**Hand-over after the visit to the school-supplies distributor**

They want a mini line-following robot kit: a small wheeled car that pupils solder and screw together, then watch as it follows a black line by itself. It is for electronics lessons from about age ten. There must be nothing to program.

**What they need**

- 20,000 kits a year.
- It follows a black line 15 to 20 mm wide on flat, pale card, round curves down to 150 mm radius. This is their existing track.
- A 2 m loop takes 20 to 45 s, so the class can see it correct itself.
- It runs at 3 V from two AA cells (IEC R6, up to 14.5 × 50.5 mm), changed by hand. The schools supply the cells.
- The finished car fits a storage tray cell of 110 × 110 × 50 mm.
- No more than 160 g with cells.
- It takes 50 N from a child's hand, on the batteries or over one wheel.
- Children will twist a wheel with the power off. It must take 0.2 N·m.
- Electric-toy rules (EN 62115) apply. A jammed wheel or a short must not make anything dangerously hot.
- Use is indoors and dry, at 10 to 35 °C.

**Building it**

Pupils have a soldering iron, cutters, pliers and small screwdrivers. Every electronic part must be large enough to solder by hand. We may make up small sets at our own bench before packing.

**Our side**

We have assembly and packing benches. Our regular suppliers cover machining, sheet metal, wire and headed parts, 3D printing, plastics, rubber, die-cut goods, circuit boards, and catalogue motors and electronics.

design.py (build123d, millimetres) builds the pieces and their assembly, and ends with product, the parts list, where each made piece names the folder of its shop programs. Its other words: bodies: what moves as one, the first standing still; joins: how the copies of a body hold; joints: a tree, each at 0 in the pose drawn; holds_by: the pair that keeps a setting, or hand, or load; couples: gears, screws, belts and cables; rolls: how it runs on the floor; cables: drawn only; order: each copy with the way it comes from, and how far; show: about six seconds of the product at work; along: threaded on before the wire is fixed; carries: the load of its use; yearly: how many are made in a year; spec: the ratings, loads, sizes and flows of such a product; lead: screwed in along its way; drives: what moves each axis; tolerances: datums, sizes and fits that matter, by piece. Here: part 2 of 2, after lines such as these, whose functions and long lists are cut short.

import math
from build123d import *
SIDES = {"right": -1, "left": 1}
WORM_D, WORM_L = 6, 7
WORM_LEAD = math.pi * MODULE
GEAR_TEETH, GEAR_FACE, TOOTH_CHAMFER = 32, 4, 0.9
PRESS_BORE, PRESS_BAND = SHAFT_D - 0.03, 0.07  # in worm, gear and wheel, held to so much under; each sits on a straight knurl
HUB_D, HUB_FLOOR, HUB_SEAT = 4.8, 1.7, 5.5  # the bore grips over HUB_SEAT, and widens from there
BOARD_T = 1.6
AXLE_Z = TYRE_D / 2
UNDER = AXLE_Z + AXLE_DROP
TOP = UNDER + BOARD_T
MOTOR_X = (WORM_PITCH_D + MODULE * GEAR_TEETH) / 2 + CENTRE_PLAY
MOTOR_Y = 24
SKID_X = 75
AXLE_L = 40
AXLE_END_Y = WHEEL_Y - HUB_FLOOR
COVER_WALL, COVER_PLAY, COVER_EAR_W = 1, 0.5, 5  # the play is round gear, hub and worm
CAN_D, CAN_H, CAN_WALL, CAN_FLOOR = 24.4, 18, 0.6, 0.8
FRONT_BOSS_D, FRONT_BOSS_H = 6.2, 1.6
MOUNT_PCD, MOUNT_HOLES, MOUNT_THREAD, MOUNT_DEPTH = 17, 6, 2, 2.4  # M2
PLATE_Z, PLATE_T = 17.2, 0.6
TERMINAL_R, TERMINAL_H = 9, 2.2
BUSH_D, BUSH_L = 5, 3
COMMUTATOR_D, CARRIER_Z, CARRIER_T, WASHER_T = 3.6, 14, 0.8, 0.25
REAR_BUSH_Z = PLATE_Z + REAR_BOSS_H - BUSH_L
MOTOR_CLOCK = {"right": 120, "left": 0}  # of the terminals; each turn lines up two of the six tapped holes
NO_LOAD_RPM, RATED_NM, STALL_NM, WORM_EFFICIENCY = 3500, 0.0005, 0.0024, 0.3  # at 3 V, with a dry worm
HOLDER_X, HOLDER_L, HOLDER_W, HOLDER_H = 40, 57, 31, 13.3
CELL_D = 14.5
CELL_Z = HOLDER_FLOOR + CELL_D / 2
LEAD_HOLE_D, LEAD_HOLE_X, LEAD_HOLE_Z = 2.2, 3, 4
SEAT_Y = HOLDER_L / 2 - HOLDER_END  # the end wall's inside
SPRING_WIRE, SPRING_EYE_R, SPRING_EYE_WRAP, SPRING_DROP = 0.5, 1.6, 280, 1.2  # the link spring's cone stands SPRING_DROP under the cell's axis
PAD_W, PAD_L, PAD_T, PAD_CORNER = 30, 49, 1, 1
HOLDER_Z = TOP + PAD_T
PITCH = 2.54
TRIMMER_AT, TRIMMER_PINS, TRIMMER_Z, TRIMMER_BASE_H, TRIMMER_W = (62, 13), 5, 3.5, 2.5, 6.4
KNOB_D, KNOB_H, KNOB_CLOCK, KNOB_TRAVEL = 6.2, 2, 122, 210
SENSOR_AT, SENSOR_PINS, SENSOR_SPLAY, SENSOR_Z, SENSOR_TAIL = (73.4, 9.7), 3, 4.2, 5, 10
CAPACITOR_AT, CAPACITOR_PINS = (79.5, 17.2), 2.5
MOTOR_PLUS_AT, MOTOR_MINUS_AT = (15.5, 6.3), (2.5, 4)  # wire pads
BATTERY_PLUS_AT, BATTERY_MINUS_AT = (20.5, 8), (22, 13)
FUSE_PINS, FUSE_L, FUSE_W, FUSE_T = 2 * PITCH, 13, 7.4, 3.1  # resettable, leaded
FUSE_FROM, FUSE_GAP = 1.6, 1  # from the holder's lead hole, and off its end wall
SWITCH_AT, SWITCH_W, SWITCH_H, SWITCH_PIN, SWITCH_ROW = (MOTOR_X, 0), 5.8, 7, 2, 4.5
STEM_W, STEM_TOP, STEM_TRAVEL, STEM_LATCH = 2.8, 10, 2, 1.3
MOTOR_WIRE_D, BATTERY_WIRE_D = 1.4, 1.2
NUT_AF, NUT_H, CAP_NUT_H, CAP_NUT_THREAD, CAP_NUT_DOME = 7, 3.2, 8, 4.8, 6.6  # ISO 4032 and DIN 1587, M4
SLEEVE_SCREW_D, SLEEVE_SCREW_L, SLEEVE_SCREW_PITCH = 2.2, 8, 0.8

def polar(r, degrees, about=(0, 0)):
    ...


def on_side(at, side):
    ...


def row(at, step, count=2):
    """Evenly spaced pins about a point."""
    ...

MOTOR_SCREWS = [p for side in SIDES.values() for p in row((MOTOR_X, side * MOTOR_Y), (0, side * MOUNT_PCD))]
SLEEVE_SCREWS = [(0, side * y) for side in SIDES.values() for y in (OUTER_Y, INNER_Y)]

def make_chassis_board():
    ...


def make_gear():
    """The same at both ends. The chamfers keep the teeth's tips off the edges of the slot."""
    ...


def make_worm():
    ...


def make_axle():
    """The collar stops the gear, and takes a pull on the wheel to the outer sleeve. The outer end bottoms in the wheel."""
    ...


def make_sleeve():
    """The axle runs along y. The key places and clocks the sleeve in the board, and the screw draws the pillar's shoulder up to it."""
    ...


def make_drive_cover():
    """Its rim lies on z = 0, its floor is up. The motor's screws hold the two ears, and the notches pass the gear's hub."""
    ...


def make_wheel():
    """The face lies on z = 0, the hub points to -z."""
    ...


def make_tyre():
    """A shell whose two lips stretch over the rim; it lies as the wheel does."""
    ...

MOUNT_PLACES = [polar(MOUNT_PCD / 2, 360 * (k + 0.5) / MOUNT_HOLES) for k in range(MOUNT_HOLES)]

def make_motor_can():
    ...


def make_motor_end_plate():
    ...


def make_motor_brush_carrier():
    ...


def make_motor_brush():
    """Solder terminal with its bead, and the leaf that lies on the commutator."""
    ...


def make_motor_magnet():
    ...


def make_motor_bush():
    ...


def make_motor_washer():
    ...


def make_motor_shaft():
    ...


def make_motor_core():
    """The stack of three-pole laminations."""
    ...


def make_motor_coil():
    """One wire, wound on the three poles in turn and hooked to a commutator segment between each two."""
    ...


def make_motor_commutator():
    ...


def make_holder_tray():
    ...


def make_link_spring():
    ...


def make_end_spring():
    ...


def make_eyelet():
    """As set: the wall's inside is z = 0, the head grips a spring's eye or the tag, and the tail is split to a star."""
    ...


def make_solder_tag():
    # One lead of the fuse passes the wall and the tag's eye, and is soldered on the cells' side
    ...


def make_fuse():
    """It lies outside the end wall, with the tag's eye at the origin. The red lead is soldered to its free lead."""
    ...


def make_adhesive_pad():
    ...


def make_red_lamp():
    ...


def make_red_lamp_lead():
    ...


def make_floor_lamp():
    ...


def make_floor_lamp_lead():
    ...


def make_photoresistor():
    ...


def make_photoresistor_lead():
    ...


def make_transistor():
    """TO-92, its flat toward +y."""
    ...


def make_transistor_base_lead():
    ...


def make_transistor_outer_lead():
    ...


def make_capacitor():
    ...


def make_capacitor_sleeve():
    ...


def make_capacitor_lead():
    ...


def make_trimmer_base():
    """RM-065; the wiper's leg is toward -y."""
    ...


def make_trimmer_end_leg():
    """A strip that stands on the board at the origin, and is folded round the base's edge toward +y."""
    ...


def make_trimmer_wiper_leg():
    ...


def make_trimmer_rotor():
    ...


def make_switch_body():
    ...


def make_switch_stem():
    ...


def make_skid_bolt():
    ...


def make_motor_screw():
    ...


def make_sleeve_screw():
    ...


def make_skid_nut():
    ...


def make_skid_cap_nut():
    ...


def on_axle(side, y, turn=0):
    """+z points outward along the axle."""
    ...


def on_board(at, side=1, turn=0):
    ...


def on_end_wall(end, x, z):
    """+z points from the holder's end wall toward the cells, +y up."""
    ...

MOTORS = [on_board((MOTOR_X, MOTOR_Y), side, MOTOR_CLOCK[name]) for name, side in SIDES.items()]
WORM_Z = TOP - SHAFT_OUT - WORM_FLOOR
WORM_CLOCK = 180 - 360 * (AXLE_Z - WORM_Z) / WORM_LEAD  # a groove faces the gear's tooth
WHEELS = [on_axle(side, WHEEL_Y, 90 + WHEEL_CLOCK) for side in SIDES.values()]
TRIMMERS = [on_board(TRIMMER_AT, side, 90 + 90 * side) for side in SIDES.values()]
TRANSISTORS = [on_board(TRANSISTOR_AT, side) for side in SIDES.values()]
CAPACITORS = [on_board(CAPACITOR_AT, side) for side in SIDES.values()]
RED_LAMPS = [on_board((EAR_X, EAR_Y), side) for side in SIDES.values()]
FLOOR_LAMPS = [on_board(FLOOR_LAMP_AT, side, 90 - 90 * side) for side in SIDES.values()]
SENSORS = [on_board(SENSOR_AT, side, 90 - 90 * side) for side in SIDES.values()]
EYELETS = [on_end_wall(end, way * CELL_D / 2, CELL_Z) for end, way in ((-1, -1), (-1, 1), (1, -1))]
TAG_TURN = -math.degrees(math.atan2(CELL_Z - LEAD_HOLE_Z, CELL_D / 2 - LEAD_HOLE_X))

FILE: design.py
if __name__ == "__main__":
    can, end_plate, carrier, brush, magnet = make_motor_can(), make_motor_end_plate(), make_motor_brush_carrier(), make_motor_brush(), make_motor_magnet()
    bush, washer, shaft, core, coil, commutator = make_motor_bush(), make_motor_washer(), make_motor_shaft(), make_motor_core(), make_motor_coil(), make_motor_commutator()
    worm, gear, axle, sleeve, wheel, tyre = make_worm(), make_gear(), make_axle(), make_sleeve(), make_wheel(), make_tyre()
    motor_screw, sleeve_screw, eyelet, drive_cover = make_motor_screw(), make_sleeve_screw(), make_eyelet(), make_drive_cover()
    trimmer_base, trimmer_rotor, end_leg, wiper_leg = make_trimmer_base(), make_trimmer_rotor(), make_trimmer_end_leg(), make_trimmer_wiper_leg()
    transistor, base_lead, outer_lead = make_transistor(), make_transistor_base_lead(), make_transistor_outer_lead()
    red_lamp, red_lamp_lead, floor_lamp, floor_lamp_lead = make_red_lamp(), make_red_lamp_lead(), make_floor_lamp(), make_floor_lamp_lead()
    photoresistor, photoresistor_lead = make_photoresistor(), make_photoresistor_lead()
    capacitor, capacitor_sleeve, capacitor_lead = make_capacitor(), make_capacitor_sleeve(), make_capacitor_lead()

    assembly = Compound(children=[
        Pos(0, 0, UNDER) * make_chassis_board(),  # Chassis board-1
        *[m * can for m in MOTORS],  # Motor can
        *[m * Pos(0, 0, PLATE_Z) * end_plate for m in MOTORS],  # Motor end plate
        *[m * carrier for m in MOTORS],  # Motor brush carrier
        *[m * Rot(0, 0, turn) * brush for m in MOTORS for turn in (0, 180)],  # Motor brush
        *[m * magnet for m in MOTORS],  # Motor magnet
        *[m * Pos(0, 0, z) * bush for m in MOTORS for z in (-FRONT_BOSS_H, REAR_BUSH_Z)],  # Motor bush
        *[m * shaft for m in MOTORS],  # Motor shaft
        *[m * Pos(0, 0, z) * washer for m in MOTORS for z in (BUSH_L - FRONT_BOSS_H + 0.05, REAR_BUSH_Z - WASHER_T - 0.15)],  # Motor washer
        *[m * core for m in MOTORS],  # Motor core
        *[m * coil for m in MOTORS],  # Motor coil
        *[m * commutator for m in MOTORS],  # Motor commutator
        *[Pos(0, side * MOTOR_Y, UNDER) * Rot(180, 0, 0) * drive_cover for side in SIDES.values()],  # Drive cover
        *[Pos(*at, UNDER - COVER_WALL) * Rot(180, 0, 0) * motor_screw for at in MOTOR_SCREWS],  # Motor screw
        *[Pos(MOTOR_X, side * MOTOR_Y, WORM_Z) * Rot(0, 0, WORM_CLOCK) * worm for side in SIDES.values()],  # Worm
        *[on_axle(side, MOTOR_Y) * gear for side in SIDES.values()],  # Gear
        *[on_axle(side, AXLE_END_Y) * Rot(180, 0, 0) * axle for side in SIDES.values()],  # Axle
        *[Pos(*at, AXLE_Z) * sleeve for at in SLEEVE_SCREWS],  # Sleeve
        *[on_board(at) * sleeve_screw for at in SLEEVE_SCREWS],  # Sleeve screw
        *[place * wheel for place in WHEELS],  # Wheel
        *[place * tyre for place in WHEELS],  # Tyre
        Pos(SKID_X, 0, TOP) * make_skid_bolt(),  # Skid bolt-1
        Pos(SKID_X, 0, UNDER - NUT_H) * make_skid_nut(),  # Skid nut-1
        Pos(SKID_X, 0, CAP_NUT_H) * Rot(180, 0, 0) * make_skid_cap_nut(),  # Skid cap nut, thread lock-1
        Pos(HOLDER_X, 0, TOP) * make_adhesive_pad(),  # Adhesive pad-1
        Pos(HOLDER_X, 0, HOLDER_Z) * make_holder_tray(),  # Holder tray-1
        on_end_wall(1, CELL_D / 2, CELL_Z - SPRING_DROP) * make_link_spring(),  # Link spring-1
        EYELETS[0] * make_end_spring(),  # End spring-1
        EYELETS[1] * Rot(0, 0, TAG_TURN) * make_solder_tag(),  # Solder tag-1
        on_end_wall(-1, LEAD_HOLE_X, LEAD_HOLE_Z) * make_fuse(),  # Fuse-1
        *[place * eyelet for place in EYELETS],  # Eyelet
        *[place * trimmer_base for place in TRIMMERS],  # Trimmer base
        *[place * Pos(*at) * end_leg for place in TRIMMERS for at in row((0, TRIMMER_PINS / 2), (TRIMMER_PINS, 0))],  # Trimmer end leg
        *[place * Pos(0, -TRIMMER_PINS / 2) * wiper_leg for place in TRIMMERS],  # Trimmer wiper leg
        *[place * Rot(0, 0, KNOB_CLOCK) * trimmer_rotor for place in TRIMMERS],  # Trimmer rotor
        *[place * transistor for place in TRANSISTORS],  # Transistor
        *[place * base_lead for place in TRANSISTORS],  # Transistor base lead
        *[place * Rot(0, 0, turn) * outer_lead for place in TRANSISTORS for turn in (0, 180)],  # Transistor outer lead
        *[place * capacitor for place in CAPACITORS],  # Capacitor
        *[place * capacitor_sleeve for place in CAPACITORS],  # Capacitor sleeve
        *[place * Pos(*at) * capacitor_lead for place in CAPACITORS for at in row((0, 0), (CAPACITOR_PINS, 0))],  # Capacitor lead
        *[place * red_lamp for place in RED_LAMPS],  # Red LED
        *[place * Pos(*at) * red_lamp_lead for place in RED_LAMPS for at in row((0, 0), (PITCH, 0))],  # Red LED lead
        *[place * floor_lamp for place in FLOOR_LAMPS],  # Floor LED
        *[place * Pos(*at) * floor_lamp_lead for place in FLOOR_LAMPS for at in row((0, 0), (PITCH, 0))],  # Floor LED lead
        *[place * photoresistor for place in SENSORS],  # Photoresistor
        *[place * Pos(*at) * photoresistor_lead for place in SENSORS for at in row((0, 0), (SENSOR_PINS, 0))],  # Photoresistor lead
        on_board(SWITCH_AT) * make_switch_body(),  # Switch body-1
        on_board(SWITCH_AT) * make_switch_stem(),  # Switch stem-1
    ])


# Product


def copies(name, *numbers):
    return [f"{name}-{n}" for n in numbers]


def unit(counts, k):
    """The copies of several pieces on side k; counts: how many of each a side has."""
    return [f"{name}-{k * count + n + 1}" for name, count in counts.items() for n in range(count)]


STATOR = {"Motor can": 1, "Motor end plate": 1, "Motor brush carrier": 1, "Motor brush": 2, "Motor magnet": 1, "Motor bush": 2}
ROTOR = {"Motor shaft": 1, "Motor washer": 2, "Motor core": 1, "Motor coil": 1, "Motor commutator": 1}
LEADS = {
    "Red LED": {"Red LED lead": 2},
    "Capacitor": {"Capacitor lead": 2},
    "Transistor": {"Transistor base lead": 1, "Transistor outer lead": 2},
    "Trimmer base": {"Trimmer end leg": 2, "Trimmer wiper leg": 1},
    "Photoresistor": {"Photoresistor lead": 2},
    "Floor LED": {"Floor LED lead": 2},
}


def wire(d, finish, *points):
    """A lead through points whose height counts from the board's top."""
    way = [Vector(x, y, TOP + z) for x, y, z in points]
    legs = [(b - a).normalized() for a, b in zip(way, way[1:])]
    headings = [(a + b).normalized() for a, b in zip([legs[0], *legs], [*legs, legs[-1]])]
    return {"d": d, "finish": finish, "through": [["chassis", list(p), list(h)] for p, h in zip(way, headings)]}


def terminal(name, turn):
    side = SIDES[name]
    return (*polar(TERMINAL_R, MOTOR_CLOCK[name] + turn, (MOTOR_X, side * MOTOR_Y)), CAN_H + TERMINAL_H / 2)


def lead_hole(way, aside=0):
    """From the contact, to which the lead is soldered, out through the holder's right end wall."""
    x, z = HOLDER_X + way * LEAD_HOLE_X, PAD_T + LEAD_HOLE_Z
    return [(x + way * aside, SPRING_WIRE / 2 - SEAT_Y, z + aside / 2), (x, -HOLDER_L / 2, z)]


def pad(at, side=1):
    return [(*on_side(at, side), z) for z in (0.5, -BOARD_T / 2)]


def made(folder, material, finish, **more):
    return {"folder": folder, "material": material, "finish": finish, **more}


def bought(name, material, finish, grams, **more):
    return {"bought": name, "material": material, "finish": finish, "grams": grams, **more}


# Ordered with a ring varistor on the commutator and a straight knurl under the worm; neither is drawn
MOTOR = "small brushed DC motor 310, 3 V, 3500 rpm, 0.35 A at stall, with ring varistor and knurled shaft"
TRIMMER = "trimmer potentiometer RM-065, 10k, 0.1 W"
TRANSISTOR = "PNP transistor S8550, TO-92, 25 V 0.5 A"
CAPACITOR = "electrolytic capacitor 100 uF 25 V, 6.3 x 11"
RED_LED = "LED 4 mm, red, diffused, 2 V 30 mA"
FLOOR_LED = "LED 5 mm, red in a clear lens, 2 V 30 mA"
PHOTORESISTOR = "photoresistor GL5516, 5 mm"
SWITCH = "PCB latching push switch 5.8 x 5.8, self-locking, two poles of 30 V 0.3 A"
HOLDER = "battery holder 2 x AA, 57 x 31 x 14.5, open, leads, 3 V"
BOARD = "Chassis board-1"
GAP_X = (MOTOR_X + CAN_D / 2 + HOLDER_X - HOLDER_W / 2) / 2  # the battery leads pass between motors and holder
FUSE_END = (HOLDER_X + LEAD_HOLE_X, -HOLDER_L / 2 - FUSE_GAP - FUSE_T / 2, PAD_T + LEAD_HOLE_Z + FUSE_PINS)  # the red lead starts on the fuse's free lead

# 32:1 from 3500 rpm gives 109 rpm and 0.15 m/s; each wheel has 4.8 mN m rated and 23 at stall, and needs 2.2 to swing the car alone
RATIO = GEAR_TEETH
NAMES = list(enumerate(SIDES))

product = {
    "name": "Mini line-following robot kit",
    "yearly": 20000,
    "pieces": {
        "Chassis board": made("chassis_board", "FR4", "green"),
        "Worm": made("worm", "PA6", "white plastic"),
        "Gear": made("gear", "acetal (POM)", "white plastic"),
        "Axle": made("axle", "bolt steel 23MnB4", "nickel"),
        "Sleeve": made("sleeve", "acetal (POM)", "white plastic"),
        "Drive cover": made("drive_cover", "ABS", "black plastic"),
        # The wheel is moulded black and its face is foiled pale gold; the foil has no step of its own
        "Wheel": made("wheel", "ABS", "#d8c7a2 plastic", inside="black plastic"),
        "Tyre": made("tyre", "rubber NR", "black rubber"),
        "Adhesive pad": made("adhesive_pad", "foam", "black foam"),
        "Holder tray": bought(HOLDER, "ABS", "black plastic", 4.4),
        "Link spring": bought(HOLDER, "spring steel", "nickel", 0.25, flexible=True),
        "End spring": bought(HOLDER, "spring steel", "nickel", 0.25, flexible=True),
        "Eyelet": bought(HOLDER, "brass", "brass", 0.1, set=True),
        "Solder tag": bought(HOLDER, "brass", "tin", 0.1),
        # Our bench sleeves its leads; the sleeving is not drawn
        "Fuse": bought("resettable fuse, leaded, holds 0.3 A, trips at 0.6 A", "epoxy", "#e0a020 plastic", 0.3),
        "Motor can": bought(MOTOR, "steel", "zinc steel", 7.6, threads=[
            {"male": False, "d": MOUNT_THREAD, "pitch": 0.4, "from": [*at, 0], "to": [*at, MOUNT_DEPTH]} for at in MOUNT_PLACES]),
        "Motor end plate": bought(MOTOR, "steel", "zinc steel", 1.8),
        "Motor brush carrier": bought(MOTOR, "PA6", "grey plastic", 0.5),
        "Motor brush": bought(MOTOR, "phosphor bronze", "tin", 0.1, flexible=True),
        "Motor magnet": bought(MOTOR, "ferrite", "dark grey", 4),
        "Motor bush": bought(MOTOR, "sintered bronze", "bronze", 0.3),
        "Motor shaft": bought(MOTOR, "steel", "steel", 0.8),
        "Motor washer": bought(MOTOR, "PET", "white plastic", 0.01),
        "Motor core": bought(MOTOR, "electrical steel", "steel", 4.4),
        "Motor coil": bought(MOTOR, "copper", "copper", 1.8),
        "Motor commutator": bought(MOTOR, "copper", "copper", 0.15),
        "Motor screw": {"bought": "ISO7045 M2x5", "finish": "blackened steel"},
        "Sleeve screw": bought("washer-head tapping screw for plastics, 2.2 x 8, cross recess", "steel", "nickel", 0.35, threads=[
            {"male": True, "d": SLEEVE_SCREW_D, "pitch": -SLEEVE_SCREW_PITCH, "from": [0, 0, 0], "to": [0, 0, -SLEEVE_SCREW_L]}]),
        "Skid bolt": {"bought": "ISO7045 M4x20", "finish": "nickel"},
        "Skid nut": {"bought": "ISO4032 M4", "finish": "nickel"},
        "Skid cap nut, thread lock": {"bought": "DIN1587 M4", "finish": "nickel"},  # locked where it levels the board
        "Trimmer base": bought(TRIMMER, "PBT", "#2f6fd6 plastic", 0.12),
        "Trimmer end leg": bought(TRIMMER, "brass", "tin", 0.025),
        "Trimmer wiper leg": bought(TRIMMER, "brass", "tin", 0.025),
        "Trimmer rotor": bought(TRIMMER, "PA6", "white plastic", 0.07),
        "Transistor": bought(TRANSISTOR, "epoxy", "black plastic", 0.14),
        "Transistor base lead": bought(TRANSISTOR, "copper", "tin", 0.015),
        "Transistor outer lead": bought(TRANSISTOR, "copper", "tin", 0.015),
        "Capacitor": bought(CAPACITOR, "aluminium", "aluminium", 0.42),
        "Capacitor sleeve": bought(CAPACITOR, "PET", "black plastic", 0.06),
        "Capacitor lead": bought(CAPACITOR, "copper", "tin", 0.008),
        "Red LED": bought(RED_LED, "epoxy", "#d8262c plastic", 0.12),
        "Red LED lead": bought(RED_LED, "copper", "tin", 0.008),
        "Floor LED": bought(FLOOR_LED, "epoxy", "clear", 0.2),
        "Floor LED lead": bought(FLOOR_LED, "copper", "tin", 0.04),
        "Photoresistor": bought(PHOTORESISTOR, "ceramic", "#e6cdb0 plastic", 0.12),
        "Photoresistor lead": bought(PHOTORESISTOR, "copper", "tin", 0.05),
        "Switch body": bought(SWITCH, "PA6", "black plastic", 0.4),
        "Switch stem": bought(SWITCH, "acetal", "white plastic", 0.05),
    },
    "bodies": {
        "chassis": [BOARD],
        **{f"{name} wheel": [f"Axle-{k + 1}", f"Gear-{k + 1}", f"Wheel-{k + 1}", f"Tyre-{k + 1}"] for k, name in NAMES},
        **{f"{name} rotor": [*unit(ROTOR, k), f"Worm-{k + 1}"] for k, name in NAMES},
        **{f"{name} trimmer": [f"Trimmer rotor-{k + 1}"] for k, name in NAMES},
        "switch stem": ["Switch stem-1"],
    },
    "joins": [
        *[[f"Worm-{n}", f"Motor shaft-{n}", "press"] for n in (1, 2)],
        *[[piece, f"Axle-{n}", "press"] for n in (1, 2) for piece in (f"Gear-{n}", f"Wheel-{n}")],
        *[[f"Tyre-{n}", f"Wheel-{n}", "press"] for n in (1, 2)],  # stretched over the rim, and drawn at its free size
        # The pad is double-sided foam tape, and sticks by itself
        ["Adhesive pad-1", BOARD, "glue"],
        ["Holder tray-1", "Adhesive pad-1", "glue"],
        # The holder comes with its eyelets set
        *[[eyelet, piece, "stake"] for eyelet, contact in zip(copies("Eyelet", 1, 2, 3), ("End spring-1", "Solder tag-1", "Link spring-1")) for piece in ("Holder tray-1", contact)],
        *[[c, BOARD, "solder"] for counts in LEADS.values() for k, _ in NAMES for c in unit(counts, k)],
        ["Switch body-1", BOARD, "solder"],
        ["Fuse-1", "Solder tag-1", "solder"],
    ],
    "joints": [
        *[{"name": f"{name} wheel", "type": "hinge", "on": "chassis", "moves": f"{name} wheel", "at": [0, side * MOTOR_Y, AXLE_Z], "axis": [0, 1, 0]} for name, side in SIDES.items()],
        *[{"name": f"{name} rotor", "type": "hinge", "on": "chassis", "moves": f"{name} rotor", "at": [MOTOR_X, side * MOTOR_Y, TOP], "axis": [0, 0, 1]} for name, side in SIDES.items()],
        *[{"name": f"{name} trimmer", "type": "hinge", "on": "chassis", "moves": f"{name} trimmer", "at": [*on_side(TRIMMER_AT, SIDES[name]), TOP + TRIMMER_Z], "axis": [0, 0, 1],
           "range": [-KNOB_TRAVEL / 2, KNOB_TRAVEL / 2], "holds_by": [f"Trimmer rotor-{k + 1}", f"Trimmer base-{k + 1}"]} for k, name in NAMES],
        {"name": "switch", "type": "slide", "on": "chassis", "moves": "switch stem", "at": [*SWITCH_AT, TOP + STEM_TOP], "axis": [0, 0, -1],
         "range": [0, STEM_TRAVEL], "holds_by": ["Switch stem-1", "Switch body-1"]},
    ],
    "couples": [{"follows": f"{name} rotor", "drive": f"{name} wheel", "ratio": RATIO, "between": [f"Worm-{k + 1}", f"Gear-{k + 1}"]} for k, name in NAMES],
    "drives": [{"joint": f"{name} wheel", "by": [f"Motor can-{k + 1}", f"Motor shaft-{k + 1}"], "rated": RATED_NM * RATIO * WORM_EFFICIENCY,
                "peak": STALL_NM * RATIO * WORM_EFFICIENCY, "speed": 6 * NO_LOAD_RPM / RATIO} for k, name in NAMES],
    "rolls": {"along": [1, 0, 0], "wheels": [[f"{name} wheel", f"Tyre-{k + 1}"] for k, name in NAMES]},
    # Supply: one rail of 3 V from two AA cells (not supplied). The motors run in turn: 0.17 A in all, and 0.4 A with the motor stalled.
    #   Plus eyelet and tag, then F1 at the holder, the red lead to BT1.1, and SW1, the only stop, to the rail. Black lead: end spring to BT1.2.
    #   F1 holds 0.3 A and trips by 0.6 A, which the switch bears; a short across a motor draws 0.7 A or more, one between the battery leads more still, and both trip it.
    # Right motor: Q1 (0.5 A) from output 1 of U1, by two green leads from the pads M1; left motor: Q2 from output 7, pads M2.
    "cables": [
        wire(MOTOR_WIRE_D, "#12a594 plastic", terminal("right", 180), (11, -32.4, 19.1), (7.2, -33.6, 19.2), (3.8, -35.6, 17.3), (0.6, -34.6, 13.4), (-3.6, -31, 10), (-6.8, -26, 9.1),
             (-7.1, -21, 10.6), (-5.8, -16, 11.5), (-3.4, -11, 11.3), (1, -8, 11), (7, -7, 10.8), (12.6, -6.5, 8.6), (15.2, -6.3, 4.2), *pad(MOTOR_PLUS_AT, -1)),
        wire(MOTOR_WIRE_D, "#12a594 plastic", terminal("right", 0), (2.4, -15.6, 18.9), (-0.9, -13, 17.2), (-1.3, -8.8, 16.4), (1.6, -5.2, 17.4), (5.6, -2, 19.2), (8.5, 2.2, 18.6),
             (7.6, 5.8, 15.4), (3.4, 5.6, 12.6), (0.4, 2.2, 10.6), (0.4, -1.4, 7.6), (2, -3.6, 4), *pad(MOTOR_MINUS_AT, -1)),
        wire(MOTOR_WIRE_D, "#12a594 plastic", terminal("left", 0), (19.1, 19, 19.1), (17, 14.4, 19.2), (12.4, 11.4, 19.9), (6.2, 10, 20.6), (0.4, 9, 19.7), (-3.9, 8, 16.3),
             (-7, 6.2, 12), (-7.8, 2.8, 8.2), (-5.4, -0.4, 5.8), (-1, 0.6, 5.4), (1.8, 3.2, 3.6), *pad(MOTOR_MINUS_AT)),
        wire(MOTOR_WIRE_D, "#12a594 plastic", terminal("left", 180), (-1, 21.4, 19.3), (-1.2, 17.4, 19.3), (1.4, 14, 18.9), (5.9, 11.6, 18.4), (10.1, 9.8, 17.6), (13.4, 8.3, 15),
             (14.8, 7.3, 11), (15.2, 6.5, 5.5), *pad(MOTOR_PLUS_AT)),
        wire(BATTERY_WIRE_D, "#d8394a plastic", FUSE_END, (40.5, -31.1, 10), (36, -32.6, 8.9), (31.3, -33.5, 7.5), (26.6, -31.4, 9), (GAP_X + 0.2, -25, 10.5), (23, -14, 12.1),
             (22, -1, 14.5), (21.4, 8, 16.3), (20.8, 12.4, 15.4), (20.3, 14, 11.6), (20.3, 12, 7.8), (20.5, 8.8, 4.2), *pad(BATTERY_PLUS_AT)),
        wire(BATTERY_WIRE_D, "black plastic", *lead_hole(-1, SPRING_WIRE), (35.6, -31.6, 3.6), (31.6, -32.7, 2.5), (26.6, -32, 2.6), (GAP_X + 0.2, -28.8, 2.8), (GAP_X, -24, 2.8), (22.6, -12, 4),
             (22.2, 0, 8), (22.9, 10, 12), (GAP_X, 17, 14.2), (GAP_X, 21.2, 13.2), (GAP_X, 22.2, 9.4), (23.2, 19, 6.8), (22.4, 14.4, 4.2), *pad(BATTERY_MINUS_AT)),
    ],
    "order": [
        {"put": [BOARD]},
        *[{"put": unit({name: 1} | LEADS[name], k), "from": [0, 0, 1], "travel": 15} for name in ("Red LED", "Transistor") for k, _ in NAMES],
        *[{"put": unit({"Trimmer base": 1, "Trimmer rotor": 1} | LEADS["Trimmer base"], k), "from": [0, 0, 1], "travel": 15} for k, _ in NAMES],
        *[{"put": unit({"Capacitor": 1, "Capacitor sleeve": 1} | LEADS["Capacitor"], k), "from": [0, 0, 1], "travel": 15} for k, _ in NAMES],
        {"put": ["Switch body-1", "Switch stem-1"], "from": [0, 0, 1], "travel": 15},
        {"put": ["Skid bolt-1"], "from": [0, 0, 1], "travel": 35},
        {"put": ["Skid nut-1"], "from": [0, 0, -1], "travel": 25},
        {"put": ["Skid cap nut, thread lock-1"], "from": [0, 0, -1], "travel": 10},
        *[{"put": unit({name: 1} | LEADS[name], k), "from": [0, 0, -1], "travel": 40} for name in ("Photoresistor", "Floor LED") for k, _ in NAMES],
        *[step for k, name in NAMES for step in (
            {"group": f"{name} wheel", "steps": [{"put": [f"Wheel-{k + 1}"]}, {"put": [f"Tyre-{k + 1}"], "from": [0, SIDES[name], 0], "travel": 12}]},
            {"group": f"{name} axle", "steps": [
                {"put": [f"Axle-{k + 1}"]},
                {"put": [f"Gear-{k + 1}"], "from": [0, -SIDES[name], 0], "travel": AXLE_L},
                *[{"put": [piece], "from": [0, SIDES[name], 0], "travel": AXLE_L} for piece in (f"Sleeve-{2 * k + 1}", f"@{name} wheel")],
                {"put": [f"Sleeve-{2 * k + 2}"], "from": [0, -SIDES[name], 0], "travel": 15}]},
            {"put": [f"@{name} axle"], "from": [0, 0, -1], "travel": 35},
            {"put": unit({"Sleeve screw": 2}, k), "from": [0, 0, 1], "travel": 30})],
        # Each worm passes the board and screws itself into mesh
        *[step for k, name in NAMES for step in (
            {"group": f"{name} motor", "steps": [{"put": unit(STATOR | ROTOR, k)}, {"put": [f"Worm-{k + 1}"], "from": [0, 0, -1], "travel": 12}]},
            {"put": [f"@{name} motor"], "path": [[0, 0, 5 * WORM_LEAD], [0, 0, 30]], "lead": WORM_LEAD, "at": [MOTOR_X, SIDES[name] * MOTOR_Y, TOP]})],
        *[{"put": [cover], "from": [0, 0, -1], "travel": 25} for cover in copies("Drive cover", 1, 2)],
        {"put": copies("Motor screw", 1, 2, 3, 4), "from": [0, 0, -1], "travel": 25},
        {"put": ["Adhesive pad-1"], "from": [0, 0, 1], "travel": 25},
        {"group": "battery holder", "steps": [
            {"put": ["Holder tray-1", "Link spring-1", "End spring-1", "Solder tag-1", *copies("Eyelet", 1, 2, 3)]},
            {"put": ["Fuse-1"], "from": [0, -1, 0], "travel": 15}]},
        {"put": ["@battery holder"], "from": [0, 0, 1], "travel": 25},
    ],
    "show": [
        {"move": {"switch": STEM_LATCH}, "seconds": 0.5},
        {"light": True, "seconds": 0.3},
        {"move": {"right trimmer": 70, "left trimmer": -70}, "seconds": 1},
        {"move": {"roll": 300}, "seconds": 4, "steady": True},
        {"move": {"switch": 0}, "seconds": 0.5},
    ],
    "tolerances": {name: {"features": [{"at": [0, 0, z], "d": PRESS_BORE, "size": [-PRESS_BAND, 0]}]}
                   for name, z in (("Worm", WORM_L / 2), ("Gear", 0), ("Wheel", -HUB_FLOOR - HUB_SEAT / 2))},
    "carries": [{"on": ["Holder tray-1"], "newtons": 0.45}],  # two alkaline cells
    "spec": {"grams": 95, "volts": 3, "size": [100, 100, None], "use": "toy"},  # the mass is an estimate, without cells
}
